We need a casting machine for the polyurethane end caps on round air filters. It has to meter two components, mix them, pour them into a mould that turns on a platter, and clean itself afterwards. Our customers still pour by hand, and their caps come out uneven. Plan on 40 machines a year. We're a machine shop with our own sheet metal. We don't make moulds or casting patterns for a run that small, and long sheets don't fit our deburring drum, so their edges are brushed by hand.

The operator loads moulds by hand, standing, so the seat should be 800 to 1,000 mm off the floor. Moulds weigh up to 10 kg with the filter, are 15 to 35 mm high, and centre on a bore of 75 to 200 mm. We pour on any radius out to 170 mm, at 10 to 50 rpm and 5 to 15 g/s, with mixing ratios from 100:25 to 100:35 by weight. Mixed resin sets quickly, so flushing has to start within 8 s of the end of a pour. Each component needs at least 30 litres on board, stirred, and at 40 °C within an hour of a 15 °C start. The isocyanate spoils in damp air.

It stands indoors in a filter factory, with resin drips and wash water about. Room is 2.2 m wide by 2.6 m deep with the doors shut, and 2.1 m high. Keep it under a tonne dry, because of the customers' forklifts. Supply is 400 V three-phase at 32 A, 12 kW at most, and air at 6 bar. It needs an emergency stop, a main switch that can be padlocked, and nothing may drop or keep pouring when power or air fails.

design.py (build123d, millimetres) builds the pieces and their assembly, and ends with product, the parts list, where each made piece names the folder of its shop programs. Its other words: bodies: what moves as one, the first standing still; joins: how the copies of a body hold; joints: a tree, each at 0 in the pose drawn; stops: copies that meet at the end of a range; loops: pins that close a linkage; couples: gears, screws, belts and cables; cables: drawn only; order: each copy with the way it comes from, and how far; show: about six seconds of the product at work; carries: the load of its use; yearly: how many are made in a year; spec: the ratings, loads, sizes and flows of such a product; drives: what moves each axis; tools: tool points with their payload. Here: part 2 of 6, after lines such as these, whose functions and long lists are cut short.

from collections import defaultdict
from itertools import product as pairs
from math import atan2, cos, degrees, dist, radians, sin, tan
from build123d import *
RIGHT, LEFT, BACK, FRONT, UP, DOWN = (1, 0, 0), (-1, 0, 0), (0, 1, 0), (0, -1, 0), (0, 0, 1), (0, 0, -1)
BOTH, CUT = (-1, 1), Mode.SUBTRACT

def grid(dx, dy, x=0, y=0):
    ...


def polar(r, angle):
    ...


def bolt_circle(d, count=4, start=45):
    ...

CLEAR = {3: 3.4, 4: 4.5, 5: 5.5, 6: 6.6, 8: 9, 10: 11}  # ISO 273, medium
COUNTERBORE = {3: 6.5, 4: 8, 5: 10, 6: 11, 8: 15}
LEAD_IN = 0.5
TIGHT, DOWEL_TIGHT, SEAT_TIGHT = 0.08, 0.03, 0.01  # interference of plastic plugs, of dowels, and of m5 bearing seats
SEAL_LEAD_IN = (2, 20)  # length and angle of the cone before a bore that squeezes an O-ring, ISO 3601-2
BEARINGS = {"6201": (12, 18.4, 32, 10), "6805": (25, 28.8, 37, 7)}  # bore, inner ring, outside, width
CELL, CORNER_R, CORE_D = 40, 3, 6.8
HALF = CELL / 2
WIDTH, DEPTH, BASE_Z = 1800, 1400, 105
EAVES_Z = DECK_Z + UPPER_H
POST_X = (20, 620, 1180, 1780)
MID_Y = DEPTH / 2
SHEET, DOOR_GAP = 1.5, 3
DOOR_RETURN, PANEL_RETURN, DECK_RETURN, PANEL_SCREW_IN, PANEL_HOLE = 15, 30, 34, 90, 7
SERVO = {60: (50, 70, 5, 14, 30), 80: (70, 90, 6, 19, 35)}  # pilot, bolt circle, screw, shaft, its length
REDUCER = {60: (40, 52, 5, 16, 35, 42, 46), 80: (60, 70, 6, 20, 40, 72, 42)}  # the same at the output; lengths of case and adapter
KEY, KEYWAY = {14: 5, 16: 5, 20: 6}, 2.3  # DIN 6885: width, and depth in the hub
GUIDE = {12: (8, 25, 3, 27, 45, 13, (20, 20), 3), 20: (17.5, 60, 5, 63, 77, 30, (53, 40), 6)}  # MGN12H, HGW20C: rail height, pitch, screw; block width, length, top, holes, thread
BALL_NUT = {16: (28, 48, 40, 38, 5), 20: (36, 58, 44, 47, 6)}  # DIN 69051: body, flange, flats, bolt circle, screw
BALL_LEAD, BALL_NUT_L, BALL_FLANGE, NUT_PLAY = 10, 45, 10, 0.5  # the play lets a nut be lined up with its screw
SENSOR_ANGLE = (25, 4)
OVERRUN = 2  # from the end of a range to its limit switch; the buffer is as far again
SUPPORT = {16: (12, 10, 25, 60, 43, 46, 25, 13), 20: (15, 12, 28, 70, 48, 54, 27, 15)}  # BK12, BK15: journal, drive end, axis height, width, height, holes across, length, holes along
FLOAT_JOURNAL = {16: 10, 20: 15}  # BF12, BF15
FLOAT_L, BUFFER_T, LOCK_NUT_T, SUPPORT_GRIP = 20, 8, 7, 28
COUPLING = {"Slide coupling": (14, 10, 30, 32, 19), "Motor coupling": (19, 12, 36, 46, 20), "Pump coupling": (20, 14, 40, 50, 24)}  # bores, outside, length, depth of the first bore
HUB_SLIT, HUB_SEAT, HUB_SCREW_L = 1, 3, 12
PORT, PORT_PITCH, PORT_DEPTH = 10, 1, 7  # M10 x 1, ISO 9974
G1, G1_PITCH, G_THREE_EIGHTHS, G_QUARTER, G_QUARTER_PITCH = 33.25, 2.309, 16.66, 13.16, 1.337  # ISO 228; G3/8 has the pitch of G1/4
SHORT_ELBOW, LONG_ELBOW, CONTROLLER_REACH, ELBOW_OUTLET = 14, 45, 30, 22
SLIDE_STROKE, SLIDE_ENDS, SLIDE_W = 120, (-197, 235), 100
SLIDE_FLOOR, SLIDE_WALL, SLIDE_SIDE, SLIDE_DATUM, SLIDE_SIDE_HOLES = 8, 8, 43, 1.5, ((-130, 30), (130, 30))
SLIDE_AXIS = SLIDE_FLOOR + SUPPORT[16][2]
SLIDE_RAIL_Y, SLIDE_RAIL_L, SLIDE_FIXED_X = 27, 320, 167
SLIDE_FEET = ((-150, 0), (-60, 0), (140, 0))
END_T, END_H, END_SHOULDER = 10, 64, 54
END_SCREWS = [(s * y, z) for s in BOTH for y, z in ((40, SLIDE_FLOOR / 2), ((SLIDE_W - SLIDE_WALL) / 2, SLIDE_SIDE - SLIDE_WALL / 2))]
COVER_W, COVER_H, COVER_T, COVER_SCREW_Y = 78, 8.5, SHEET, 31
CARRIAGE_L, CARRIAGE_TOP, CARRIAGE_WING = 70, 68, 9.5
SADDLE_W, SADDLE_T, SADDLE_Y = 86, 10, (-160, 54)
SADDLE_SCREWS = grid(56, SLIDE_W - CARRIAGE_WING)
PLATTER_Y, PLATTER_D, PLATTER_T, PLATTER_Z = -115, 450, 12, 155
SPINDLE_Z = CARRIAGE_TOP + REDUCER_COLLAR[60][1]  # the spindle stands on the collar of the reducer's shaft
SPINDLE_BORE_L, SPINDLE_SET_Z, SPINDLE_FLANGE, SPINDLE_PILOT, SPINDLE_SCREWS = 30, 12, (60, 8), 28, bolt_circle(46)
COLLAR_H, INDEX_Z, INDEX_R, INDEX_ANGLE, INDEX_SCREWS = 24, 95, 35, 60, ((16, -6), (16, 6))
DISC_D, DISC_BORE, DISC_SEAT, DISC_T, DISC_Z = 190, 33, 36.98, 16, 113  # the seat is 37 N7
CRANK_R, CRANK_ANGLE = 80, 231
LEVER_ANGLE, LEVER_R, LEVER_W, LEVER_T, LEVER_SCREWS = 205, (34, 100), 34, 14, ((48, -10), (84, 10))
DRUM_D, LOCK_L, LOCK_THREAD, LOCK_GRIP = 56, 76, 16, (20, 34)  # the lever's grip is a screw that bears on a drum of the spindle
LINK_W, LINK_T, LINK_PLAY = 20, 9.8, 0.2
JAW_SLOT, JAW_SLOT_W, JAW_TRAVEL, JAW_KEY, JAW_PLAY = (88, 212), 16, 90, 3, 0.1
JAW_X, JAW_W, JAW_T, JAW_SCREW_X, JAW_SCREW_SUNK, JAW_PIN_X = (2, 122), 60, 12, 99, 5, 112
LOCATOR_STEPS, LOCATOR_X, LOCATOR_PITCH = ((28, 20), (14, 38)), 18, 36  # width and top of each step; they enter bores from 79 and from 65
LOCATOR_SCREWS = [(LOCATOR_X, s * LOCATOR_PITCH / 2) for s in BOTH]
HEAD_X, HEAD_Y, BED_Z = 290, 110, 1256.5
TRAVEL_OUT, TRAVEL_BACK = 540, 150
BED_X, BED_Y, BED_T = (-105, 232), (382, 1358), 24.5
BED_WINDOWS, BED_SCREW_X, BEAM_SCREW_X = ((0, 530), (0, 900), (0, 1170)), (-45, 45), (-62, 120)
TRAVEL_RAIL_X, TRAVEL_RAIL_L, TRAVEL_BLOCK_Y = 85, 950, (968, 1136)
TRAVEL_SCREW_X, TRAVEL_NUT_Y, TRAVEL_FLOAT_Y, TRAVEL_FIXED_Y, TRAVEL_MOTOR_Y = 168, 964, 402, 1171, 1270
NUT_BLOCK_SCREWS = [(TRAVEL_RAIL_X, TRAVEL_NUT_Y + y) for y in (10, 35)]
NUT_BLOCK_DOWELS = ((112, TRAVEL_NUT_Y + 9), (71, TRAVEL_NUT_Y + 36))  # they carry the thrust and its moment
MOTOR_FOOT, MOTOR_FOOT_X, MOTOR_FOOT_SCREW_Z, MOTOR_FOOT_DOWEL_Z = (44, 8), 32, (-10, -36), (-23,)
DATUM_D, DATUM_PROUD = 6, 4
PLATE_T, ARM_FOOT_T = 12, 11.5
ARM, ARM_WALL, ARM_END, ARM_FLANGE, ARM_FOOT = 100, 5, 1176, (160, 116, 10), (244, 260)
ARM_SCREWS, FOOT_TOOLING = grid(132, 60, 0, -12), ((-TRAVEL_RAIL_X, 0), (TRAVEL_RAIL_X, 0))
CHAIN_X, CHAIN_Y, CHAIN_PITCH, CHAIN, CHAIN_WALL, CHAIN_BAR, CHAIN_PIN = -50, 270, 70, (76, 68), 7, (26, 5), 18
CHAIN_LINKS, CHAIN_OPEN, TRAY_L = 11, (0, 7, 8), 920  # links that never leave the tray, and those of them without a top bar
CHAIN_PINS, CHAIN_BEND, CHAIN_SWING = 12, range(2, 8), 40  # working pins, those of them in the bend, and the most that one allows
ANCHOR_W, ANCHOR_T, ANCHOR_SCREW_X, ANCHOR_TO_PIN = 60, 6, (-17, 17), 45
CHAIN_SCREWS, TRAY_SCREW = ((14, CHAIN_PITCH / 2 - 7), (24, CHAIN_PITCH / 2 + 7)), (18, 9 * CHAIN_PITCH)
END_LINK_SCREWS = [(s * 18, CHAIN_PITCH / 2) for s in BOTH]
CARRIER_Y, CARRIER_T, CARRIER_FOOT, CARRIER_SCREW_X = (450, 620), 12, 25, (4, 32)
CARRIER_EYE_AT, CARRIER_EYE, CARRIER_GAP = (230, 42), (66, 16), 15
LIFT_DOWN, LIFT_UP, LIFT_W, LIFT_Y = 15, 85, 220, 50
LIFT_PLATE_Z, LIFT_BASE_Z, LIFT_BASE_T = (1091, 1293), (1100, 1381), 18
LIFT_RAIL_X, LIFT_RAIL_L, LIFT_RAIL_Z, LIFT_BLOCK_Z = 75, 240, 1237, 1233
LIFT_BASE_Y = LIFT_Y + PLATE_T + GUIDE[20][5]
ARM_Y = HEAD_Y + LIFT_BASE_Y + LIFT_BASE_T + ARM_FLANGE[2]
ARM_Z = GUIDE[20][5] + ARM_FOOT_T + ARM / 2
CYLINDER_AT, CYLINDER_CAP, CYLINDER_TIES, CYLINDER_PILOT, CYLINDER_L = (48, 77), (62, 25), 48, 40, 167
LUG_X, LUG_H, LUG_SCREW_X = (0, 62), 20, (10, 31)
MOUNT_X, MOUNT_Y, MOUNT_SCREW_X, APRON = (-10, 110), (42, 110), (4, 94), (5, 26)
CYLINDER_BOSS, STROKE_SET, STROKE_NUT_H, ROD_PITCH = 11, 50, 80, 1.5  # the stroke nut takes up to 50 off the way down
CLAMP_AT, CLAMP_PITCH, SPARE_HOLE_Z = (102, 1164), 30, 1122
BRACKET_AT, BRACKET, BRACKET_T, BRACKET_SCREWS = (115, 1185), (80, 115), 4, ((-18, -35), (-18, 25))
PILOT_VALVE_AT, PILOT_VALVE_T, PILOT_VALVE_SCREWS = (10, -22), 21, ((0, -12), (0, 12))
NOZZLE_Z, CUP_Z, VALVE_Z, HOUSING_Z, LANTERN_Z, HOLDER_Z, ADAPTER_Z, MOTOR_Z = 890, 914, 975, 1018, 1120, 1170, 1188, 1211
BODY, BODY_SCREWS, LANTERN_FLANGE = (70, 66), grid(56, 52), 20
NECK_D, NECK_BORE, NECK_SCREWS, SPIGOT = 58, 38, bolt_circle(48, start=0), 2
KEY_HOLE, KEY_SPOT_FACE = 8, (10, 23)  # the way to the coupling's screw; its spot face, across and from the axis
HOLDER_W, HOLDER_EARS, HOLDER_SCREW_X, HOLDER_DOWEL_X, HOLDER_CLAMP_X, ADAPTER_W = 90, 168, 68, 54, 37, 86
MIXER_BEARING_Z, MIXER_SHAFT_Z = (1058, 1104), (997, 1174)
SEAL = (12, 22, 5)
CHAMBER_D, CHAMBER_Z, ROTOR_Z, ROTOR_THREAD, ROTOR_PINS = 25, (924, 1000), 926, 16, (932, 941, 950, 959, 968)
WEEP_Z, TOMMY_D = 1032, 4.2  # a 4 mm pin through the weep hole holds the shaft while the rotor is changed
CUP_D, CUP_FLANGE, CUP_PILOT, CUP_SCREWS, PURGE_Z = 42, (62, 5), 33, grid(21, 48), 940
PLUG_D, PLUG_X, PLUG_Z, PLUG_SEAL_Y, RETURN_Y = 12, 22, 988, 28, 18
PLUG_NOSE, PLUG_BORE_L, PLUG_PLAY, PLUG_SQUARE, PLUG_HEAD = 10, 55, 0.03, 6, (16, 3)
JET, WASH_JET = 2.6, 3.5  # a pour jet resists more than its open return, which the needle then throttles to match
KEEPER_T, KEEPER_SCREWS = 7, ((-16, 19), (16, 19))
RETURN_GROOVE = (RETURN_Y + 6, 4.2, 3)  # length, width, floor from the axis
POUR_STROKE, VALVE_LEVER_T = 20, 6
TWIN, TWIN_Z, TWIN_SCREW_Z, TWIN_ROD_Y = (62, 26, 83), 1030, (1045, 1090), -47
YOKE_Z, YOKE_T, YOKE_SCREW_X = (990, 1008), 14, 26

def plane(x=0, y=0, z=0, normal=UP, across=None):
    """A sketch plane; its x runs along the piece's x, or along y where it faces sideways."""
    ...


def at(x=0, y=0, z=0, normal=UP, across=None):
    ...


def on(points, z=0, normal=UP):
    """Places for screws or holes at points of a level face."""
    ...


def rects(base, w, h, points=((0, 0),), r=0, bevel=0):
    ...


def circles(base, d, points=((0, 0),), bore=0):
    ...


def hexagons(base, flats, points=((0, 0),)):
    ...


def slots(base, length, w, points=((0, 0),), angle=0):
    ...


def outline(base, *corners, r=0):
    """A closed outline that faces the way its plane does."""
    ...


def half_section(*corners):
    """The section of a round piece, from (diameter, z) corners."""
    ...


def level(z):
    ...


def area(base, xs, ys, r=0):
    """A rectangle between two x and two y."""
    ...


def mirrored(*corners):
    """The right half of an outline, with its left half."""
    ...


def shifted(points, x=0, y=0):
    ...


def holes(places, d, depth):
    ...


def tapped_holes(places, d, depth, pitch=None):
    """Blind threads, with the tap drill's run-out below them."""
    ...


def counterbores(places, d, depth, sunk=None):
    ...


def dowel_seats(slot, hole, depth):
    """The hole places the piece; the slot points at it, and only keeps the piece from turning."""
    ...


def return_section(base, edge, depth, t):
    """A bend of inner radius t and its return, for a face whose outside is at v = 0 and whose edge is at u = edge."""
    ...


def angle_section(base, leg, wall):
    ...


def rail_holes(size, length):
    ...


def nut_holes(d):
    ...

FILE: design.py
def nut_screws(d):
    """The slide's guide blocks leave room for the upper four only."""
    return nut_holes(d)[:4] if d == 16 else nut_holes(d)


def make_ball_nut(d):
    """The flange's seat is z = 0, and the body lies below it."""
    body, flange, flats, _, screw = BALL_NUT[d]
    with BuildPart() as nut:
        extrude(circles(level(0), flange), BALL_FLANGE)
        extrude(rects(level(0), flange, flats), BALL_FLANGE, mode=Mode.INTERSECT)
        extrude(circles(level(0), body - 0.04), -BALL_NUT_L)
        Hole(d / 2 + 0.03)
        holes(on(nut_holes(d), BALL_FLANGE), CLEAR[screw], BALL_FLANGE)
    return nut.part


def support_holes(d, length):
    """Across and along the screw: four in a fixed support, two in a floating one."""
    across, _, along = SUPPORT[d][5:]
    return [(s * across / 2, length / 2) for s in BOTH] if length == FLOAT_L else grid(across, along, 0, length / 2)


def support_screws(d, length):
    return [at(x, SUPPORT_GRIP - SUPPORT[d][2], z, BACK) for x, z in support_holes(d, length)]


def make_support(d, length):
    """A screw support with its bearings' outer rings. The screw runs along z, and y is up."""
    journal, _, height, w, h = SUPPORT[d][:5]
    with BuildPart() as housing:
        extrude(area(level(0), (-w / 2, w / 2), (-height, h - height)), length)
        chamfer(housing.edges().filter_by(Axis.Z).group_by(Axis.Y)[-1], 1.5)
        Hole(journal / 2 + 4.03)
        extrude(circles(level(4), journal + 12.06), length - 8, mode=CUT)
        counterbores([at(x, h - height, z, BACK) for x, z in support_holes(d, length)], 6, h, h - SUPPORT_GRIP)
    return housing.part


def make_support_rings(d, length, collar=0):
    size = SUPPORT[d][0]
    bore = FLOAT_JOURNAL[d] if length == FLOAT_L else size
    with BuildPart() as rings:
        extrude(circles(level(0), size + 8, bore=bore), length + collar)
        extrude(circles(level(4.03), size + 12, bore=bore), length - 8.06)
    return rings.part


def coupling_screws(name):
    """Set screws in the keyed hubs of the pumps; in the others, screws across the slits of clamping hubs."""
    first, second, outside, length, depth = COUPLING[name]
    hubs = ((first, -depth / 2), (second, (length - depth) / 2 + 1))
    if name == "Pump coupling":
        return [at(0, bore / 2 + 8, z, BACK) for bore, z in hubs]
    return [at((bore + outside) / 4, HUB_SEAT, z, BACK) for bore, z in hubs]


def make_coupling(name):
    """The driving shaft ends at z = 0, coming from below."""
    first, second, outside, length, depth = COUPLING[name]
    with BuildPart() as coupling:
        revolve(half_section((first, -depth), (outside, -depth), (outside, -2), (outside - 4, -2), (outside - 4, 2), (outside, 2), (outside, length - depth),
                             (second, length - depth), (second, 0.5), (first, 0.5)), Axis.Z)
        if name == "Pump coupling":
            holes([at(0, outside / 2, p.position.Z, BACK) for p in coupling_screws(name)], 5, outside / 2)
            extrude(area(level(0.5), (0, first / 2 + KEYWAY), (-KEY[first] / 2, KEY[first] / 2)), -depth - 1, mode=CUT)
            extrude(area(level(0.5), (0, second / 2 + KEYWAY), (-KEY[second] / 2, KEY[second] / 2)), length, mode=CUT)
        else:
            for s in BOTH:
                extrude(area(level(2 * s), (0, outside), (-HUB_SLIT / 2, HUB_SLIT / 2)), s * length, mode=CUT)
            holes(coupling_screws(name), 4, outside)
            holes(coupling_screws(name), CLEAR[4], HUB_SEAT)
            holes([p * Pos(0, 0, outside / 2) for p in coupling_screws(name)], COUNTERBORE[4], outside / 2)
    return coupling.part


def make_sensor():
    """An M8 proximity switch; its lock nut bears on z = 0."""
    with BuildPart() as sensor:
        extrude(circles(level(-7.5), 8), 32)
        extrude(hexagons(level(0), 12), 3)
    return sensor.part


def make_elbow(reach, stud=PORT):
    """Its stud points to -z, and the hose leaves along x."""
    with BuildPart() as elbow:
        extrude(circles(level(0), stud), 1 - PORT_DEPTH)
        extrude(hexagons(level(0), round(stud) + 4), 6)
        extrude(circles(level(6), 12), reach - 6)
        extrude(rects(level(reach), 16, 16, r=4), 7.5, both=True)
        extrude(circles(plane(0, 0, reach, RIGHT), 12), ELBOW_OUTLET)
        extrude(hexagons(plane(ELBOW_OUTLET, 0, reach, RIGHT), 14), -10)
        holes([at(0, 0, reach + 3)], 6, reach + 10)
        holes([at(ELBOW_OUTLET, 0, reach, RIGHT)], 5, ELBOW_OUTLET)
    return elbow.part


def make_return_throttle():
    """A long elbow with a needle and its lock nut."""
    with BuildPart() as throttle:
        add(make_elbow(LONG_ELBOW))
        extrude(hexagons(level(LONG_ELBOW + 7.5), 10), 3)
        extrude(circles(level(LONG_ELBOW + 7.5), 5), 7)
        extrude(circles(level(LONG_ELBOW + 14.5), 11), 5)
    return throttle.part


def make_shoulder_screw():
    """ISO 7379, 8 x 10 with an M6 thread."""
    shoulder = LINK_T + LINK_PLAY
    with BuildPart() as screw:
        revolve(half_section((0, 5.5), (13, 5.5), (13, 0), (7.95, 0), (7.95, -shoulder), (6, -shoulder), (6, -shoulder - 11), (0, -shoulder - 11)), Axis.Z)
        extrude(hexagons(level(5.5), 4), -3, mode=CUT)
    return screw.part


# ---------------------------------------------------------------- Platter slide

def slide_section():
    """Each rail is pushed against a shoulder of the floor."""
    w, shoulder, datum = SLIDE_W / 2, SLIDE_RAIL_Y + 12 / 2, SLIDE_FLOOR + SLIDE_DATUM
    return mirrored((w, 0), (w, SLIDE_SIDE), (w - SLIDE_WALL, SLIDE_SIDE), (w - SLIDE_WALL, datum), (shoulder, datum), (shoulder, SLIDE_FLOOR))


def slide_sensors():
    """Limit, home and limit."""
    limit = SLIDE_STROKE + CARRIAGE_L / 2 + OVERRUN
    return [at(x, SLIDE_W / 2, 25, BACK) for x in (-limit, -SLIDE_STROKE - 10, limit)]


def make_slide_base():
    supports = [(start + along, y) for start, length in ((SLIDE_ENDS[0], FLOAT_L), (SLIDE_FIXED_X, SUPPORT[16][6])) for y, along in support_holes(16, length)]
    with BuildPart() as base:
        extrude(outline(Plane.YZ.offset(SLIDE_ENDS[0]), *slide_section()), SLIDE_ENDS[1] - SLIDE_ENDS[0])
        holes(on([(x, s * SLIDE_RAIL_Y) for x, _ in rail_holes(12, SLIDE_RAIL_L) for s in BOTH], SLIDE_FLOOR), 3, SLIDE_FLOOR)
        holes(on(supports, SLIDE_FLOOR), 6, SLIDE_FLOOR)
        holes(on(SLIDE_FEET, SLIDE_FLOOR), CLEAR[6], SLIDE_FLOOR)
        holes(slide_sensors(), 8, SLIDE_WALL)
        holes([at(x, -SLIDE_W / 2, z, FRONT) for x, z in SLIDE_SIDE_HOLES], CLEAR[3], SLIDE_WALL)  # oiling holes
        tapped_holes([at(x, y, z, way) for x, way in zip(SLIDE_ENDS, (LEFT, RIGHT)) for y, z in END_SCREWS], 4, 12)
    return base.part


def make_slide_end():
    """x runs across the slide and y up."""
    crown = COVER_W / 2 - 2 * COVER_T
    with BuildPart() as end:
        extrude(outline(level(0), *mirrored((SLIDE_W / 2, 0), (SLIDE_W / 2, END_SHOULDER), (crown, END_SHOULDER), (crown, END_H))), END_T)
        fillet([e for e in end.edges().filter_by(Axis.Z) if abs(e.center().Y - END_SHOULDER) < 0.1], 3.5)
        holes(on(END_SCREWS, END_T), CLEAR[4], END_T)
        tapped_holes([at(s * COVER_SCREW_Y, END_H, END_T / 2, BACK) for s in BOTH], 3, 8)
    return end.part


def make_slide_motor_plate():
    with BuildPart() as plate:
        add(make_slide_end())
        holes([at(0, SLIDE_AXIS, END_T)], SERVO[60][0], END_T)
        holes(on(shifted(bolt_circle(SERVO[60][1]), 0, SLIDE_AXIS), END_T), 5, END_T)
    return plate.part


def cover_screws():
    return list(pairs((SLIDE_ENDS[0] - END_T / 2, SLIDE_ENDS[1] + END_T / 2), (-COVER_SCREW_Y, COVER_SCREW_Y)))


def make_slide_cover():
    middle, length = sum(SLIDE_ENDS) / 2, SLIDE_ENDS[1] - SLIDE_ENDS[0] + 2 * END_T
    with BuildPart() as cover:
        extrude(rects(level(0), length, COVER_W - 4 * COVER_T, [(middle, 0)]), COVER_T)
        for s in BOTH:
            extrude(return_section(plane(middle, 0, COVER_T, (s, 0, 0), (0, s, 0)), COVER_W / 2, COVER_H, COVER_T), length / 2, both=True)
        holes(on(cover_screws(), COVER_T), CLEAR[3], COVER_T)
    return cover.part


def carriage_screws():
    return [p for s in BOTH for p in grid(*GUIDE[12][6], 0, s * SLIDE_RAIL_Y)]


def make_slide_carriage():
    """Its two wings rise on either side of the cover."""
    seat, w, bridge = SLIDE_FLOOR + GUIDE[12][5], SLIDE_W / 2, SLIDE_AXIS + 20
    neck = w - SLIDE_WALL - 1
    with BuildPart() as carriage:
        extrude(outline(Plane.YZ, *mirrored((13, seat - 5), (13, seat), (neck, seat), (neck, SLIDE_SIDE + 1), (w, SLIDE_SIDE + 1), (w, CARRIAGE_TOP),
                                            (w - CARRIAGE_WING, CARRIAGE_TOP), (w - CARRIAGE_WING, bridge))), CARRIAGE_L / 2, both=True)
        holes([at(-CARRIAGE_L / 2, 0, SLIDE_AXIS, LEFT)], BALL_NUT[16][0] + NUT_PLAY, BALL_NUT_L + 1)
        holes([at(-CARRIAGE_L / 2, 0, SLIDE_AXIS, LEFT)], 18, CARRIAGE_L)
        tapped_holes([at(-CARRIAGE_L / 2, y, SLIDE_AXIS + z, LEFT) for y, z in nut_screws(16)], 5, 12)
        counterbores(on(carriage_screws(), bridge), 3, bridge - seat, 5)
        tapped_holes(on(SADDLE_SCREWS, CARRIAGE_TOP), 5, 13)
    return carriage.part


def index_place():
    return Pos(0, PLATTER_Y) * Rot(Z=INDEX_ANGLE) * Pos(INDEX_R, 0)


def make_saddle():
    with BuildPart() as saddle:
        extrude(area(level(0), (-SADDLE_W / 2, SADDLE_W / 2), SADDLE_Y, r=3), SADDLE_T)
        holes([at(0, PLATTER_Y, SADDLE_T)], REDUCER[60][0], SADDLE_T)
        counterbores(on(SADDLE_SCREWS + shifted(bolt_circle(REDUCER[60][1]), 0, PLATTER_Y), SADDLE_T), 5, SADDLE_T, 5)
        holes([index_place() * p for p in on(INDEX_SCREWS, SADDLE_T)], 4, SADDLE_T)
    return saddle.part


def make_sensor_bracket():
    with BuildPart() as bracket:
        extrude(angle_section(Plane.XZ, *SENSOR_ANGLE), 12, both=True)
        holes([at(0, 0, INDEX_Z - CARRIAGE_TOP - SADDLE_T, LEFT)], 8, SENSOR_ANGLE[1])
        holes(on(INDEX_SCREWS, 0, DOWN), CLEAR[4], SENSOR_ANGLE[1])
    return bracket.part


# ---------------------------------------------------------------- Platter and chuck

def spindle_section():
    """Outside and bore, each from the lower end up."""
    shoulder, drum, top = DISC_Z + 2 * BEARINGS["6805"][3] - SPINDLE_Z, DISC_Z + DISC_T + 1 - SPINDLE_Z, PLATTER_Z - SPINDLE_Z
    (flange, t), seat, shaft = SPINDLE_FLANGE, BEARINGS["6805"][0] + SEAT_TIGHT, REDUCER[60][3]
    relief = shaft + 2 * KEYWAY + 0.8
    outside = [(24, 0), (seat, LEAD_IN), (seat, shoulder), (28, shoulder), (28, drum), (DRUM_D, drum), (DRUM_D, top - t), (flange, top - t), (flange, top),
               (SPINDLE_PILOT - 0.04, top), (SPINDLE_PILOT - 0.04, top + 2.5), (SPINDLE_PILOT - 1, top + 3)]
    return outside, [(shaft + 1, 0), (shaft, LEAD_IN), (shaft, SPINDLE_BORE_L), (relief, SPINDLE_BORE_L), (relief, top + 3)]


def spindle_set_screws(r):
    """Two at right angles take the play out of the bore."""
    return [at(0, -r, SPINDLE_SET_Z, FRONT), at(-r, 0, SPINDLE_SET_Z, LEFT)]


def make_spindle():
    (outside, bore), shaft = spindle_section(), REDUCER[60][3]
    with BuildPart() as spindle:
        revolve(half_section(*outside, *bore[::-1]), Axis.Z)
        extrude(area(level(0), (0, shaft / 2 + KEYWAY), (-KEY[shaft] / 2, KEY[shaft] / 2)), SPINDLE_BORE_L, mode=CUT)  # keyway, DIN 6885
        tapped_holes(on(SPINDLE_SCREWS, PLATTER_Z - SPINDLE_Z), 5, 12)
        holes(spindle_set_screws(13), 5, 8)
    return spindle.part


def collar_section():
    return [(34, 0), (35, LEAD_IN), (35, COLLAR_H - 2), (28.5, COLLAR_H - 2), (28.5, COLLAR_H)], [(26, 0), (25.05, LEAD_IN), (25.05, COLLAR_H - LEAD_IN), (26, COLLAR_H)]


def make_index_collar():
    """It backs the disc's bearings, and the head of its screw is the index flag."""
    outside, bore = collar_section()
    with BuildPart() as collar:
        revolve(half_section(*outside, *bore[::-1]), Axis.Z)
        holes([at(17.5, 0, INDEX_Z - DISC_Z + COLLAR_H, RIGHT)], 5, 17.5)
    return collar.part


def make_platter():
    with BuildPart() as platter:
        extrude(circles(level(0), PLATTER_D), PLATTER_T)
        extrude(slots(level(0), JAW_SLOT[1] - JAW_SLOT[0], JAW_SLOT_W, [(s * sum(JAW_SLOT) / 2, 0) for s in BOTH]), PLATTER_T, mode=CUT)
        holes([at(0, 0, 0, DOWN)], SPINDLE_PILOT, 4)
        counterbores(on(SPINDLE_SCREWS, PLATTER_T), 5, PLATTER_T)
    return platter.part


def make_chuck_disc():
    with BuildPart() as disc:
        extrude(circles(level(0), DISC_D, bore=DISC_BORE), DISC_T)
        holes([at(0, 0, 0, DOWN)], DISC_SEAT, 2 * BEARINGS["6805"][3])
        holes(on(bolt_circle(2 * CRANK_R, 2, CRANK_ANGLE), DISC_T), 6, DISC_T)
        holes([Rot(Z=LEVER_ANGLE) * p for p in on(LEVER_SCREWS, DISC_T)], 5, DISC_T)
    return disc.part


def lock_thread():
    return at(LEVER_R[0], 0, LEVER_T / 2, LEFT)


def make_chuck_lever():
    with BuildPart() as lever:
        extrude(area(level(0), LEVER_R, (-LEVER_W / 2, LEVER_W / 2), r=5), LEVER_T)
        counterbores(on(LEVER_SCREWS, LEVER_T), 5, LEVER_T)
        holes([lock_thread()], 6, LOCK_THREAD)
        holes([at(LEVER_R[1], 0, LEVER_T / 2, RIGHT)], CLEAR[6], LEVER_R[1] - LEVER_R[0] - LOCK_THREAD)
    return lever.part


def make_chuck_lock():
    """Its tip is z = 0. The hand swings the jaws out by the grip, and twists it to lock them."""
    d, length = LOCK_GRIP
    with BuildPart() as lock:
        revolve(half_section((0, 0), (4.5, 0), (4.5, 1.5), (6, 2), (6, LOCK_L), (d - 2, LOCK_L), (d, LOCK_L + 1), (d, LOCK_L + length - 1), (d - 2, LOCK_L + length), (0, LOCK_L + length)), Axis.Z)
        extrude(circles(level(LOCK_L), 4, bolt_circle(d + 2, 8)), length, mode=CUT)
    return lock.part


def make_chuck_link():
    length = dist(polar(CRANK_R, CRANK_ANGLE), (JAW_PIN_X, 0))
    with BuildPart() as link:
        extrude(slots(level(0), length + LINK_W, LINK_W, [(length / 2, 0)]), LINK_T)
        holes(on([(0, 0), (length, 0)], LINK_T), 8, LINK_T)
    return link.part


def tongue(z, play=0.0):
    """What runs in the platter's slot, and keys the jaw to its slider."""
    length = JAW_SLOT[1] - JAW_SLOT[0] - JAW_TRAVEL
    return slots(level(z), length + play, JAW_SLOT_W - 0.1 + play, [(JAW_SLOT[0] + length / 2, 0)])


def make_jaw_slider():
    """z = 0 is the platter's underside. The jaw is screwed down on the tongue, and so runs free on the platter."""
    low, top = DISC_Z + DISC_T + LINK_T + LINK_PLAY - PLATTER_Z, PLATTER_T + JAW_KEY
    with BuildPart() as slider:
        extrude(area(level(low), (JAW_SLOT[0] - 2, JAW_X[1] + 2), (-15, 15), r=3), -low - JAW_PLAY)
        extrude(tongue(low), top - low)
        holes([at(JAW_SCREW_X, 0, top)], 8, top - low)
        holes([at(JAW_PIN_X, 0, top)], 6, top - low)
    return slider.part


def make_jaw():
    with BuildPart() as jaw:
        extrude(area(level(0), (JAW_X[0], JAW_X[1] + 3), (-JAW_W / 2, JAW_W / 2), r=2), JAW_T)
        extrude(tongue(0, 0.1), JAW_KEY, mode=CUT)
        counterbores([at(JAW_SCREW_X, 0, JAW_T)], 8, JAW_T, JAW_SCREW_SUNK)
        counterbores(on(LOCATOR_SCREWS, 0, DOWN), 5, JAW_T)
    return jaw.part


def make_locator():
    """The pair spreads in the mould's bore, and their four round ends centre it both ways."""
    with BuildPart() as locator:
        for w, high in LOCATOR_STEPS:
            extrude(slots(level(0), LOCATOR_PITCH + w, w, [(LOCATOR_X, 0)], 90), high)
        tapped_holes(on(LOCATOR_SCREWS, 0, DOWN), 5, 15)
    return locator.part


# ---------------------------------------------------------------- Head travel

def travel_rail_place(side):
    return at(side * TRAVEL_RAIL_X, BED_Y[0] + TRAVEL_RAIL_L / 2, 0, UP, BACK)


def bed_screws():
    return list(pairs(BEAM_SCREW_X, (MID_Y,))), list(pairs(BED_SCREW_X, (DEPTH - CELL - 24,)))


def limit_places():
    """Sensor brackets that look at the nut block at the two ends of the travel."""
    return [at(TRAVEL_SCREW_X + 36, y) for y in (TRAVEL_NUT_Y - TRAVEL_OUT - OVERRUN, TRAVEL_NUT_Y + BALL_NUT_L + TRAVEL_BACK + OVERRUN)]


def datum_pins():
    """The right rail and both screw supports are pushed against these; the left rail is set by the arm's foot."""
    rail, support = TRAVEL_RAIL_X - (20 + DATUM_D) / 2, TRAVEL_SCREW_X + (SUPPORT[20][3] + DATUM_D) / 2
    return [(rail, BED_Y[0] + y) for y in (25, TRAVEL_RAIL_L / 2, TRAVEL_RAIL_L - 25)] + [(support, y) for y in (TRAVEL_FLOAT_Y - FLOAT_L / 2, TRAVEL_FIXED_Y + 5, TRAVEL_FIXED_Y + 22)]


def motor_plate_place():
    return at(TRAVEL_SCREW_X, TRAVEL_MOTOR_Y - PLATE_T, SUPPORT[20][2], BACK, LEFT)


def motor_foot(stations, height=0):
    """Places on the motor plate's foot, at a height above the bed."""
    return [at(s * MOTOR_FOOT_X, height - SUPPORT[20][2], z, BACK) for s in BOTH for z in stations]


def make_travel_bed():
    """Its top is z = 0, and its origin lies over the middle beam."""
    notch, starts = TRAVEL_MOTOR_Y - PLATE_T - 1, ((TRAVEL_FLOAT_Y - FLOAT_L, FLOAT_L), (TRAVEL_FIXED_Y, SUPPORT[20][6]))
    supports = [spot for y, length in starts for spot in shifted(support_holes(20, length), TRAVEL_SCREW_X, y)]
    top = plane(0, -MID_Y, 0)
    with BuildPart() as bed:
        extrude(area(top, BED_X, BED_Y, r=6), -BED_T)
        extrude(area(top, (TRAVEL_SCREW_X - 55, BED_X[1] + 20), (notch, DEPTH), r=10), -BED_T, mode=CUT)
        extrude(rects(top, 80, 200, BED_WINDOWS, r=20), -BED_T, mode=CUT)
        tapped_holes([top.location * travel_rail_place(s) * p for s in BOTH for p in on(rail_holes(20, TRAVEL_RAIL_L))], 5, 13)
        tapped_holes([top.location * p for p in on(supports)], 6, 14)
        tapped_holes([top.location * p * q for p in limit_places() for q in on(INDEX_SCREWS)], 4, 8)
        holes([top.location * p for row in bed_screws() for p in on(row)], CLEAR[8], BED_T)
        tapped_holes([top.location * motor_plate_place() * p for p in motor_foot(MOTOR_FOOT_SCREW_Z)], 6, 14)
        holes([top.location * p for p in on(datum_pins()) + [motor_plate_place() * p for p in motor_foot(MOTOR_FOOT_DOWEL_Z)]], DATUM_D - DOWEL_TIGHT, BED_T)
    return bed.part


def make_travel_motor_plate():
    """Its foot is dowelled on the ground top of the bed, and the plate hangs free in the bed's notch."""
    (length, t), low = MOTOR_FOOT, -SUPPORT[20][2]
    with BuildPart() as plate:
        extrude(rects(level(0), ADAPTER_W, ADAPTER_W, r=4), PLATE_T)
        extrude(area(level(0), (-ADAPTER_W / 2, ADAPTER_W / 2), (low, low + t)), -length)
        holes([at(0, 0, PLATE_T)], SERVO[80][0], 4)
        holes([at(0, 0, PLATE_T)], NECK_BORE, PLATE_T)
        holes(on(bolt_circle(SERVO[80][1]), PLATE_T), 6, PLATE_T)
        holes(motor_foot(MOTOR_FOOT_SCREW_Z, t), CLEAR[6], t)
        dowel_seats(*motor_foot(MOTOR_FOOT_DOWEL_Z, t), t)
    return plate.part


def make_nut_block():
    """The screw runs along y through the origin; the lip lies on the arm's foot."""
    lip = GUIDE[20][5] + ARM_FOOT_T - SUPPORT[20][2]
    with BuildPart() as block:
        extrude(outline(Plane.XZ, (31, -24), (-31, -24), (-31, lip), (-106, lip), (-106, lip + PLATE_T), (31, lip + PLATE_T)), -BALL_NUT_L)
        fillet([e for e in block.edges().filter_by(Axis.Y) if dist((e.center().X, e.center().Z), (-31, lip)) < 0.1], 6.5)
        holes([at(0, 0, 0, FRONT)], BALL_NUT[20][0] + NUT_PLAY, BALL_NUT_L)
        tapped_holes([at(x, 0, z, FRONT) for x, z in nut_screws(20)], 6, 13)
        holes(on(shifted(NUT_BLOCK_SCREWS, -TRAVEL_SCREW_X, -TRAVEL_NUT_Y), lip + PLATE_T), CLEAR[8], PLATE_T)
        holes(on(shifted(NUT_BLOCK_DOWELS, -TRAVEL_SCREW_X, -TRAVEL_NUT_Y), lip + PLATE_T), 8, PLATE_T)
    return block.part


def foot_screws():
    return [p for s in BOTH for y in TRAVEL_BLOCK_Y for p in grid(*GUIDE[20][6], s * TRAVEL_RAIL_X, y)]


def make_arm_foot():
    """Its underside is ground flat after welding."""
    middle, t = sum(TRAVEL_BLOCK_Y) / 2, ARM_FOOT_T
    with BuildPart() as foot:
        extrude(rects(level(0), *ARM_FOOT, r=6), t)
        counterbores(on(shifted(foot_screws(), 0, -middle), t), 6, t)
        holes(on(shifted(NUT_BLOCK_SCREWS, 0, -middle), t), 8, t)
        holes(on(shifted(NUT_BLOCK_DOWELS, 0, -middle), t), 8 - DOWEL_TIGHT, t)
        holes(on(FOOT_TOOLING, t), CLEAR[8], t)
    return foot.part


def make_arm():
    with BuildPart() as arm:
        extrude(rects(Plane.XZ, ARM, ARM, r=2 * ARM_WALL), ARM_Y - ARM_END + 10)
        extrude(rects(Plane.XZ, ARM - 2 * ARM_WALL, ARM - 2 * ARM_WALL, r=ARM_WALL), ARM_Y - ARM_END, mode=CUT)
        holes(on(shifted([*CHAIN_SCREWS, TRAY_SCREW], CHAIN_X, CHAIN_Y - ARM_Y) + shifted(pairs(CARRIER_SCREW_X, CARRIER_Y), 0, -ARM_Y), ARM / 2), 5, ARM_WALL)
    return arm.part


def make_arm_flange():
    with BuildPart() as flange:
        extrude(rects(level(0), *ARM_FLANGE[:2], r=6), ARM_FLANGE[2])
        holes(on(ARM_SCREWS, ARM_FLANGE[2]), CLEAR[8], ARM_FLANGE[2])
    return flange.part


def make_hose_carrier():
    """It stands on the arm and carries the lines of the head's right side, which are laid in through its gap with their ends on"""
    (x, y), (w, h) = CARRIER_EYE_AT, CARRIER_EYE
    heel, knee, tip, top = CARRIER_SCREW_X[0] - 10, CARRIER_SCREW_X[1] + 8, x + w / 2 + CARRIER_T, y + h / 2 + CARRIER_T
    with BuildPart() as carrier:
        extrude(outline(level(0), (heel, 0), (ARM, 0), (tip, 20), (tip, top), (knee + 60, top), (knee, CARRIER_FOOT), (heel, CARRIER_FOOT), r=3), CARRIER_T)
        extrude(slots(level(0), w, h, [CARRIER_EYE_AT]), CARRIER_T, mode=CUT)
        extrude(area(level(0), (x - CARRIER_GAP / 2, x + CARRIER_GAP / 2), (y, top)), CARRIER_T, mode=CUT)
        holes([at(u, CARRIER_FOOT, CARRIER_T / 2, BACK) for u in CARRIER_SCREW_X], CLEAR[5], CARRIER_FOOT)
    return carrier.part


def make_chain_tray():
    """A channel that keeps the chain on the arm; its underside is z = 0."""
    w, length = CHAIN[0] + 8, TRAY_L
    with BuildPart() as channel:
        extrude(rects(level(0), w - 4 * SHEET, length, [(0, length / 2)]), SHEET)
        for s in BOTH:
            extrude(return_section(plane(0, length / 2, 0, (0, s, 0), (s, 0, 0)), w / 2, DOOR_RETURN, SHEET), length / 2, both=True)
        holes(on([*CHAIN_SCREWS, TRAY_SCREW], SHEET), CLEAR[5], SHEET)
    return channel.part


def chain_turns(travel=0):
    """The angle at each working pin of the drag chain; the bend rolls on by one link for two pitches of travel."""
    rolled = travel / (2 * CHAIN_PITCH)
    return [180 / len(CHAIN_BEND) * max(0, min(1, k + 1 - CHAIN_BEND.start - rolled, CHAIN_BEND.stop + rolled - k)) for k in range(CHAIN_PINS)]

def chain_pins():
    """The place of each working link of the drag chain, from the tray round the bend, and last that of its fixed end."""
    place, places = at(HEAD_X + CHAIN_X, CHAIN_Y + (CHAIN_LINKS - 1) * CHAIN_PITCH, BED_Z + ARM_Z + ARM / 2 + SHEET + CHAIN[1] / 2), []
    for turn in chain_turns():
        place = place * Pos(0, CHAIN_PITCH) * Rot(X=turn)
        places.append(place)
    return places


def chain_links(count, open_top=(), screws=()):
    """Links in a row along y, from the eyes of the first, on the x axis, to the pins of the last."""
    (w, h), (bar, t), cheek, length = CHAIN, CHAIN_BAR, CHAIN_WALL / 2 - 0.15, count * CHAIN_PITCH
    middles = [(k + 0.5) * CHAIN_PITCH for k in range(count)]
    first, last = middles[0] - bar / 2, middles[-1] + bar / 2
    with BuildPart() as links:
        for s in BOTH:
            outside, inside = Plane.YZ.offset(s * w / 2), Plane.YZ.offset(s * (w / 2 - CHAIN_WALL))
            extrude(slots(outside, length + h, h, [(length / 2, 0)]), -s * CHAIN_WALL)
            for face, way, pin, span in ((inside, s, 0, (-h, first)), (outside, -s, length, (last, length + h))):
                extrude(circles(face, h + 0.6, [(pin, 0)]), way * (CHAIN_WALL - cheek), mode=CUT)
                extrude(area(face, span, (-h, h)), way * (CHAIN_WALL - cheek), mode=CUT)
            extrude(circles(outside, CHAIN_PIN + 0.2), -s * CHAIN_WALL, mode=CUT)
            extrude(circles(outside, CHAIN_PIN, [(length, 0)]), -s * CHAIN_WALL)
            if count > 1:
                for d in (CHAIN_PIN + 3, h - 2):
                    extrude(circles(outside, d, [(k * CHAIN_PITCH, 0) for k in range(1, count)], bore=d - 3), -s, mode=CUT)
        extrude(rects(level(-h / 2), w - 2 * CHAIN_WALL, bar, [(0, y) for y in middles]), t)
        if len(open_top) < count:
            extrude(rects(level(h / 2), w - 2 * CHAIN_WALL, bar, [(0, y) for k, y in enumerate(middles) if k not in open_top]), -t)
        if screws:
            holes(on(screws, t - h / 2), CLEAR[5], t)
    return links.part


def make_drag_chain():
    """The moving end, with the links behind it that always lie in the tray."""
    return chain_links(CHAIN_LINKS, CHAIN_OPEN, CHAIN_SCREWS)


def make_chain_link():
    return chain_links(1)


def make_chain_end():
    with BuildPart() as end:
        add(chain_links(1, (0,), END_LINK_SCREWS))
        split(bisect_by=Plane.XZ.offset(-(CHAIN_PITCH + CHAIN_BAR[0]) / 2))
    return end.part


def anchor_size():
    """From the bay's right roof rail to the middle of the chain, and from the chain's fixed end up to that rail's slot."""
    x, _, z = chain_pins()[-1].position
    return round(POST_X[1] - HALF - x), round(EAVES_Z + HALF - z - CHAIN[1] / 2, 1)


def make_chain_anchor():
    """An angle that hangs from the roof rail, whose face is y = 0; the chain's fixed end lies under it, on z = 0"""
    (reach, drop), t = anchor_size(), ANCHOR_T
    with BuildPart() as anchor:
        extrude(area(level(0), (-ANCHOR_W / 2, ANCHOR_W / 2), (2 * t, reach + ANCHOR_W / 2)), t)
        extrude(return_section(plane(0, 0, 0, RIGHT, FRONT), 0, drop + 15, t), ANCHOR_W / 2, both=True)
        holes(on([(ANCHOR_TO_PIN - y, reach + x) for x, y in END_LINK_SCREWS], t), CLEAR[6], t)
        extrude(slots(level(0), 16, 7, [(14 - ANCHOR_W / 2, reach * k / 4) for k in (1, 2, 3)], 90), t, mode=CUT)  # for the ties that take the lines' pull
        holes([at(x, t, drop, BACK) for x in ANCHOR_SCREW_X], CLEAR[8], t)
    return anchor.part


# ---------------------------------------------------------------- Head lift

def upright(points, z0, y=0, way=FRONT):
    """Places on an upright plate whose origin is at height z0, from (x, height above the floor)."""
    return [at(x, y, z - z0, way) for x, z in points]


def lift_rail_screws():
    return [(s * LIFT_RAIL_X, LIFT_RAIL_Z + z) for s in BOTH for z, _ in rail_holes(20, LIFT_RAIL_L)]


def make_lift_base():
    low, top = LIFT_BASE_Z
    with BuildPart() as base:
        extrude(area(Plane.XZ, (-LIFT_W / 2, LIFT_W / 2), (0, top - low)), -LIFT_BASE_T)
        holes(upright(lift_rail_screws() + shifted(BRACKET_SCREWS, *BRACKET_AT), low), 5, LIFT_BASE_T)
        holes(upright(shifted(ARM_SCREWS, 0, BED_Z + ARM_Z), low), 8, LIFT_BASE_T)
        tapped_holes(on([(x, LIFT_BASE_T / 2) for x in MOUNT_SCREW_X], top - low), 6, 16)
    return base.part


def lift_plate_screws():
    """Into the guide blocks, and into the rod lug."""
    return [p for s in BOTH for p in grid(*GUIDE[20][6], s * LIFT_RAIL_X, LIFT_BLOCK_Z)], [(x, LIFT_PLATE_Z[1] - LUG_H / 2) for x in LUG_SCREW_X]


def make_lift_plate():
    (low, top), ears = LIFT_PLATE_Z, (HOLDER_Z + ADAPTER_Z) / 2
    with BuildPart() as plate:
        extrude(area(Plane.XZ, (-LIFT_W / 2, LIFT_W / 2), (0, top - low), r=2), -PLATE_T)
        counterbores(upright(sum(lift_plate_screws(), []), low), 6, PLATE_T)
        holes(upright([(s * HOLDER_SCREW_X, z) for s in BOTH for z in (ears, SPARE_HOLE_Z)], low), 8, PLATE_T)
        holes(upright([(s * HOLDER_DOWEL_X, ears) for s in BOTH], low), 6 - DOWEL_TIGHT, PLATE_T)
        holes(upright([(CLAMP_AT[0], CLAMP_AT[1] + s * CLAMP_PITCH / 2) for s in BOTH], low), 5, PLATE_T)
    return plate.part


def rod_eye():
    return at(CYLINDER_AT[0], CYLINDER_AT[1] - LIFT_Y - PLATE_T, LUG_H)


def make_rod_lug():
    """y = 0 lies on the back of the lift plate."""
    with BuildPart() as lug:
        extrude(area(level(0), LUG_X, (0, GUIDE[20][5] - 2), r=2), LUG_H)
        holes([rod_eye()], 16, LUG_H)  # M16 x 1.5, ISO 15552
        tapped_holes([at(x, 0, LUG_H / 2, FRONT) for x in LUG_SCREW_X], 6, 13)
    return lug.part


def make_cylinder_mount():
    """The apron covers the gap over the raised plate."""
    with BuildPart() as mount:
        extrude(area(level(0), MOUNT_X, MOUNT_Y), PLATE_T)
        extrude(area(level(0), MOUNT_X, (MOUNT_Y[0], MOUNT_Y[0] + APRON[0])), -APRON[1])
        holes([at(*CYLINDER_AT, PLATE_T)], CYLINDER_PILOT, PLATE_T)
        counterbores(on(grid(CYLINDER_TIES, CYLINDER_TIES, *CYLINDER_AT), 0, DOWN), 6, PLATE_T)
        holes(on([(x, LIFT_BASE_Y + LIFT_BASE_T / 2) for x in MOUNT_SCREW_X], PLATE_T), CLEAR[6], PLATE_T)
    return mount.part


def cylinder_ports():
    return [at(CYLINDER_CAP[0] / 2, 0, z, RIGHT) for z in (CYLINDER_CAP[1] / 2, CYLINDER_L - CYLINDER_CAP[1] / 2)]


def make_lift_cylinder():
    """The two caps with their tie rods and reed switches; the lower face is z = 0."""
    w, t = CYLINDER_CAP
    ties = grid(CYLINDER_TIES, CYLINDER_TIES)
    with BuildPart() as cylinder:
        for z in (0, CYLINDER_L - t):
            extrude(rects(level(z), w, w, r=4), t)
        extrude(circles(level(t), 6, ties), CYLINDER_L - 2 * t)
        extrude(circles(level(0), CYLINDER_PILOT - 0.1), -5)
        extrude(circles(level(CYLINDER_L), 38), CYLINDER_BOSS)
        for z in (t + 6, CYLINDER_L - t - 30):
            extrude(rects(level(z), 10, 10, [(CYLINDER_TIES / 2 + 3, -CYLINDER_TIES / 2)]), 24)
        Hole(20.06 / 2)
        holes(on(ties, 0, DOWN), 6, 14)
        holes(cylinder_ports(), G_QUARTER, PORT_DEPTH)
        holes(cylinder_ports(), 5, 16)
        holes([at(18, 0, CYLINDER_L - t / 2)], 4, CYLINDER_L - t)
    return cylinder.part


def make_lift_barrel():
    with BuildPart() as barrel:
        extrude(circles(level(CYLINDER_CAP[1]), 55, bore=50), CYLINDER_L - 2 * CYLINDER_CAP[1])
    return barrel.part


def make_lift_rod():
    """The through rod with its piston, from the cylinder's lower face."""
    end, piston = LIFT_PLATE_Z[1] - LUG_H + 1 - LIFT_BASE_Z[1] - PLATE_T, CYLINDER_CAP[1] + LIFT_DOWN
    crown, stop = CYLINDER_L - CYLINDER_CAP[1] - LIFT_UP, CYLINDER_L + CYLINDER_BOSS + LIFT_DOWN
    with BuildPart() as rod:
        revolve(half_section((0, end), (16, end), (16, end + 31), (20, end + 31), (20, piston), (49.9, piston), (49.9, crown), (20, crown),
                             (20, stop), (16, stop), (16, stop + STROKE_NUT_H), (0, stop + STROKE_NUT_H)), Axis.Z)
    return rod.part


def make_stroke_nut():
    """A sleeve with its lock nut. It screws down over the rod's shoulder, and lands on the cylinder's boss at the pour height."""
    with BuildPart() as nut:
        extrude(circles(level(0), 36), 6)
        extrude(circles(level(6), 32), STROKE_SET - 6)
        extrude(hexagons(level(STROKE_SET), 27), STROKE_NUT_H - STROKE_SET - 8)
        extrude(hexagons(level(STROKE_NUT_H), 24), -8)
        Hole(16 / 2)
        holes([at(normal=DOWN)], 21, STROKE_SET + 1)
    return nut.part


def make_hose_clamp():
    with BuildPart() as clamp:
        extrude(rects(level(0), 14, CLAMP_PITCH + 18, r=2), PLATE_T)
        extrude(rects(level(0), 14, 6.5), 6.5, mode=CUT)
        counterbores(on([(0, s * CLAMP_PITCH / 2) for s in BOTH], PLATE_T), 5, PLATE_T)
    return clamp.part


def make_valve_bracket():
    with BuildPart() as bracket:
        extrude(rects(level(0), *BRACKET, r=12), -BRACKET_T)
        holes(on(BRACKET_SCREWS), CLEAR[5], BRACKET_T)
        holes(on(shifted(PILOT_VALVE_SCREWS, *PILOT_VALVE_AT)), 4, BRACKET_T)
        holes([at(8, 30)], 22, BRACKET_T)
        holes([at(24, 44)], 9, BRACKET_T)
    return bracket.part


def make_pilot_valve():
    with BuildPart() as valve:
        extrude(rects(level(0), 22, 44, r=2), PILOT_VALVE_T)
        for z in (2, 14.5):  # the coils for up and for down
            extrude(rects(level(z), 20, 26, [(0, -33)], r=3), 11.5)
        holes(on(PILOT_VALVE_SCREWS, PILOT_VALVE_T), CLEAR[4], PILOT_VALVE_T)
    return valve.part


# ---------------------------------------------------------------- Mixing head

def holder_dowels():
    return [at(s * HOLDER_DOWEL_X, LIFT_Y, (ADAPTER_Z - HOLDER_Z) / 2, BACK) for s in BOTH]


def make_head_holder():
    """With its cap it clamps the lantern's neck."""
    t, w = ADAPTER_Z - HOLDER_Z, HOLDER_W / 2
    with BuildPart() as holder:
        extrude(outline(level(0), *mirrored((w, 0.5), (w, LIFT_Y - PLATE_T), (HOLDER_EARS / 2, LIFT_Y - PLATE_T), (HOLDER_EARS / 2, LIFT_Y))), t)
        fillet([e for e in holder.edges().filter_by(Axis.Z) if dist((abs(e.center().X), e.center().Y), (w, LIFT_Y - PLATE_T)) < 0.1], 4.5)
        holes([at(0, 0, t)], NECK_D, t)
        holes([at(s * HOLDER_SCREW_X, LIFT_Y, t / 2, BACK) for s in BOTH], CLEAR[8], PLATE_T)
        dowel_seats(*holder_dowels(), PLATE_T)
        tapped_holes([at(s * HOLDER_CLAMP_X, 0.5, t / 2, FRONT) for s in BOTH], 6, 14)
    return holder.part


def make_holder_cap():
    t, w = ADAPTER_Z - HOLDER_Z, HOLDER_W / 2
    with BuildPart() as cap:
        extrude(area(level(0), (-w, w), (-w, -0.5), r=2), t)
        holes([at(0, 0, t)], NECK_D, t)
        counterbores([at(s * HOLDER_CLAMP_X, -w, t / 2, FRONT) for s in BOTH], 6, w)
        holes([at(0, -w, t / 2, FRONT)], 5, w)
    return cap.part


def make_motor_adapter():
    t = MOTOR_Z - ADAPTER_Z
    with BuildPart() as adapter:
        extrude(rects(level(0), ADAPTER_W, ADAPTER_W, r=4), t)
        holes([at(0, 0, t)], NECK_BORE, t)
        holes([at(0, 0, t)], SERVO[80][0], 4)
        holes([at(0, 0, 0, DOWN)], NECK_D, SPIGOT)
        counterbores(on(NECK_SCREWS, t - 4), 4, t, 5)
        holes(on(bolt_circle(SERVO[80][1]), t), 6, t)
        tapped_holes([at(0, -ADAPTER_W / 2, t / 2, FRONT)], 5, 8)  # for a cable clip
    return adapter.part


def make_lantern():
    """It houses the coupling, and its spigot keeps the bearings in, with 0.1 of end float."""
    top = ADAPTER_Z + SPIGOT - LANTERN_Z
    low = MIXER_BEARING_Z[1] + BEARINGS["6201"][3] + 0.1 - LANTERN_Z
    screw = coupling_screws("Motor coupling")[1].position
    access = at(-NECK_D / 2, -screw.X, MOTOR_Z - SERVO[80][4] - screw.Z - LANTERN_Z, LEFT)
    with BuildPart() as lantern:
        extrude(rects(level(0), *BODY, r=2), LANTERN_FLANGE)
        extrude(circles(level(0), NECK_D - 0.04), top)
        extrude(circles(level(0), BEARINGS["6201"][2] - 0.04), low)
        holes([at(0, 0, top)], NECK_BORE, top - LANTERN_FLANGE - 4)
        holes([at(0, 0, top)], 25, top - low)
        holes(on(BODY_SCREWS, LANTERN_FLANGE), CLEAR[6], LANTERN_FLANGE)
        tapped_holes(on(NECK_SCREWS, top), 4, 10)
        holes([access], KEY_SPOT_FACE[0], NECK_D / 2 - KEY_SPOT_FACE[1])
        holes([access], KEY_HOLE, NECK_D / 2)
    return lantern.part


def make_bearing_housing():
    t = LANTERN_Z - HOUSING_Z
    with BuildPart() as housing:
        extrude(rects(level(0), *BODY, r=2), t)
        extrude(circles(level(0), SEAL[1] - 0.04), -SPIGOT)
        holes([at(0, 0, t)], BEARINGS["6201"][2], LANTERN_Z - MIXER_BEARING_Z[0])
        holes([at(0, 0, t)], 24, t - 10)
        holes([at(0, 0, t)], 13, t + SPIGOT)
        holes(on(BODY_SCREWS, t), CLEAR[6], t)
        holes(on(BODY_SCREWS, t), 8.5, t - 40)
        tapped_holes([at(0, -BODY[1] / 2, z - HOUSING_Z, FRONT) for z in TWIN_SCREW_Z], 4, 10)
        holes([at(BODY[0] / 2, 0, WEEP_Z - HOUSING_Z, RIGHT)], 4.5, BODY[0] / 2)  # weep hole
    return housing.part


def side_ports(z):
    """Feed and return on the right, then on the left."""
    return [at(s * BODY[0] / 2, y, z, (s, 0, 0), UP) for s in (1, -1) for y in (0, RETURN_Y)]


def plug_bores():
    return [at(s * PLUG_X, BODY[1] / 2, PLUG_Z - VALVE_Z, BACK) for s in BOTH]


def plug_lead_ins():
    """Each step of a plug's bore, and the depth at which the cone for its O-ring starts. The cones' edges are polished round."""
    return (PLUG_D, 0), (PLUG_NOSE, PLUG_BORE_L + LEAD_IN)


def keeper_place(z):
    return at(0, BODY[1] / 2, z, BACK, LEFT)


def make_plug_keeper():
    """Its two tongues lie behind the plugs' heads, so that pressure cannot push them out"""
    (d, high), w = PLUG_HEAD, BODY[0] / 2 - 2
    with BuildPart() as keeper:
        extrude(outline(level(0), *mirrored((12, 12), (12, -d / 2), (w, -d / 2), (w, 27)), r=4.5), KEEPER_T)
        extrude(area(level(0), (-w, w), (-d / 2, d / 2 + 1)), high + 0.2, mode=CUT)
        holes(on(KEEPER_SCREWS, KEEPER_T), CLEAR[5], KEEPER_T)
    return keeper.part


def make_valve_body():
    t, z, (lead, angle) = HOUSING_Z - VALVE_Z, PLUG_Z - VALVE_Z, SEAL_LEAD_IN
    with BuildPart() as body:
        extrude(rects(level(0), *BODY, r=2), t)
        holes([at(0, 0, t)], SEAL[1], SPIGOT + 2 * SEAL[2])
        holes([at(0, 0, t)], 13, t)
        holes([at(0, 0, 0, DOWN)], CHAMBER_D, CHAMBER_Z[1] - VALVE_Z)
        holes([at(0, 0, 0, DOWN)], CUP_PILOT, SPIGOT)
        holes(plug_bores(), PLUG_D, PLUG_BORE_L)
        with Locations(*[mouth * Pos(0, 0, -PLUG_BORE_L - LEAD_IN) for mouth in plug_bores()]):
            CounterSinkHole(PLUG_NOSE / 2, PLUG_D / 2 - 0.1, counter_sink_angle=118)
        for d, depth in plug_lead_ins():
            with Locations(*[mouth * Pos(0, 0, -depth) for mouth in plug_bores()]):
                Cone(d / 2, d / 2 + lead * tan(radians(angle)), lead, align=(Align.CENTER, Align.CENTER, Align.MAX), mode=CUT)
        tapped_holes(side_ports(z), PORT, PORT_DEPTH, PORT_PITCH)
        holes(side_ports(z)[::2], JET, BODY[0] / 2)  # pour jets
        tapped_holes([at(0, BODY[1] / 2, z, BACK)], PORT, PORT_DEPTH, PORT_PITCH)
        holes([at(0, BODY[1] / 2, z, BACK)], WASH_JET, BODY[1] / 2)
        tapped_holes([keeper_place(z) * p for p in on(KEEPER_SCREWS)], 5, 11)
        tapped_holes(on(BODY_SCREWS, t), 6, 10)
        tapped_holes(on(CUP_SCREWS, 0, DOWN), 4, 7)
    return body.part


def plug_section():
    """From the lever's end; z = 0 is the middle of the valve body. The nose is thinner, so that its O-ring passes the ports untouched."""
    def groove(bore, z):
        return [(bore - PLUG_PLAY, z - 1), (bore - 2.5, z - 1), (bore - 2.5, z + 1), (bore - PLUG_PLAY, z + 1)]

    d, nose, face = PLUG_D - PLUG_PLAY, PLUG_NOSE - PLUG_PLAY, BODY[1] / 2 + 0.05
    tip, step = -face - VALVE_LEVER_T, BODY[1] / 2 - PLUG_BORE_L + 1
    return [(7, tip), (8, tip + LEAD_IN), (8, -face), (nose - 1, -face), (nose, LEAD_IN - face), *groove(PLUG_NOSE, -PLUG_SEAL_Y),
            (nose, step - 1), (d, step), *groove(PLUG_D, PLUG_SEAL_Y), (d, face), (PLUG_HEAD[0], face), (PLUG_HEAD[0], face + PLUG_HEAD[1])]


def make_valve_plug():
    """The groove links feed to return; a quarter turn on, the cross hole links feed to the chamber."""
    section = plug_section()
    with BuildPart() as plug:
        revolve(half_section((0, section[0][1]), *section, (0, section[-1][1])), Axis.Z)
        extrude(slots(Plane.YZ.offset(RETURN_GROOVE[2]), *RETURN_GROOVE[:2], [(0, RETURN_Y / 2)], 90), 3, mode=CUT)
        holes([at(0, PLUG_D / 2, 0, BACK)], JET, PLUG_D)
        with BuildSketch(level(section[0][1])):
            Circle(PLUG_D / 2)
            Rectangle(PLUG_SQUARE - PLUG_PLAY, PLUG_SQUARE - PLUG_PLAY, mode=CUT)
        extrude(amount=VALVE_LEVER_T, mode=CUT)
    return plug.part


def valve_lever_blank():
    throw = POUR_STROKE / 2
    with BuildPart() as lever:
        extrude(circles(level(0), 19), VALVE_LEVER_T / 2, both=True)
        extrude(slots(level(0), dist((0, 0), (throw, throw)) + 10, 10, [(-throw / 2, throw / 2)], -45), VALVE_LEVER_T / 2, both=True)
        fillet([e for e in lever.edges().filter_by(Axis.Z) if abs(e.center().length - 9.5) < 0.01 and e.center().X < 0], 3.5)
        holes([at(0, 0, VALVE_LEVER_T / 2)], PLUG_SQUARE, VALVE_LEVER_T)
        holes([at(-throw, throw, VALVE_LEVER_T / 2)], 5 - DOWEL_TIGHT, VALVE_LEVER_T)
    return lever.part


def make_valve_lever():
    """The square turns the plug; the set screw only keeps the lever on."""
    with BuildPart() as lever:
        add(valve_lever_blank())
        extrude(rects(level(0), PLUG_SQUARE, PLUG_SQUARE), VALVE_LEVER_T, both=True, mode=CUT)
        holes([at(9.5, 0, 0, RIGHT)], 3, 9.5)
    return lever.part


def make_yoke():
    high = YOKE_Z[1] - YOKE_Z[0]
    with BuildPart() as yoke:
        extrude(area(Plane.XZ, (-TWIN[0] / 2, TWIN[0] / 2), (0, high), r=2), YOKE_T / 2, both=True)
        extrude(slots(Plane.XZ, 42, 5.1, [(0, PLUG_Z + POUR_STROKE / 2 - YOKE_Z[0])]), YOKE_T, both=True, mode=CUT)
        holes(on([(s * YOKE_SCREW_X, 0) for s in BOTH], high), CLEAR[4], high)
    return yoke.part


def make_pour_cylinder():
    """Its two rods lie in y = 0, and its lower end is z = 0."""
    w, t, high = TWIN
    back = -BODY[1] / 2 - TWIN_ROD_Y
    with BuildPart() as cylinder:
        extrude(area(level(0), (-w / 2, w / 2), (back - t, back), r=2), high)
        extrude(rects(level(0), 4, 5, [(s * w / 2, 0) for s in BOTH]), high, mode=CUT)  # grooves for reed switches
        extrude(rects(level(0), 1, 1, [(0, back - t)]), high, mode=CUT)
        extrude(circles(level(0), 10.06, [(s * 15, 0) for s in BOTH]), 30, mode=CUT)
        extrude(circles(level(30), 20, [(s * 15, 0) for s in BOTH]), POUR_STROKE + 12, mode=CUT)
        counterbores([at(0, back - t, z - TWIN_Z, FRONT) for z in TWIN_SCREW_Z], 4, t)
    return cylinder.part


def make_pour_rods():
    low = YOKE_Z[1] - TWIN_Z
    with BuildPart() as rods:
        extrude(rects(level(low), TWIN[0], YOKE_T, r=2), 11)
        extrude(circles(level(low), 10, [(s * 15, 0) for s in BOTH]), 30 + POUR_STROKE - low)
        extrude(circles(level(30 + POUR_STROKE), 19.9, [(s * 15, 0) for s in BOTH]), 12)
        holes(on([(s * YOKE_SCREW_X, 0) for s in BOTH], low, DOWN), 4, 11)
        holes([at(x, -YOKE_T / 2, low + 5.5, FRONT) for x in (-19.5, -6.5, 6.5, 19.5)], 4, 5)  # spare mounting holes
    return rods.part


def mixer_shaft_section():
    """z = 0 is the shoulder that the rotor screws up to."""
    (low, top), seat = MIXER_SHAFT_Z, BEARINGS["6201"][0] + SEAT_TIGHT
    collar = (MIXER_BEARING_Z[0] + BEARINGS["6201"][3] - low, MIXER_BEARING_Z[1] - low)
    return [(6.4, -13), (8, -12.2), (8, -2.5), (6.2, -2.5), (6.2, 0), (11, 0), (12, 1.5), (12, collar[0] - 11), (seat, collar[0] - 10), (seat, collar[0]),
            (16, collar[0]), (16, collar[1]), (seat, collar[1]), (seat, collar[1] + 10), (12, collar[1] + 11), (12, top - low - LEAD_IN), (11, top - low)]


def tommy_hole():
    return at(SEAL[0] / 2, 0, WEEP_Z - MIXER_SHAFT_Z[0], RIGHT)


def make_mixer_shaft():
    section = mixer_shaft_section()
    with BuildPart() as shaft:
        revolve(half_section((0, section[0][1]), *section, (0, section[-1][1])), Axis.Z)
        holes([tommy_hole() * Pos(0, 0, 1)], TOMMY_D, SEAL[0] + 2)
    return shaft.part


def spacer_section():
    length = MIXER_BEARING_Z[1] - MIXER_BEARING_Z[0] - BEARINGS["6201"][3]
    return [(30.9, 0), (31.9, LEAD_IN), (31.9, length - LEAD_IN), (30.9, length)], [(26, 0), (26, length)]


def make_bearing_spacer():
    """It stands between the outer rings"""
    outside, bore = spacer_section()
    with BuildPart() as spacer:
        revolve(half_section(*outside, *bore[::-1]), Axis.Z)
    return spacer.part


def rotor_section():
    return [(8, 0), (16, 3), (16, MIXER_SHAFT_Z[0] - ROTOR_Z - LEAD_IN), (15, MIXER_SHAFT_Z[0] - ROTOR_Z)]
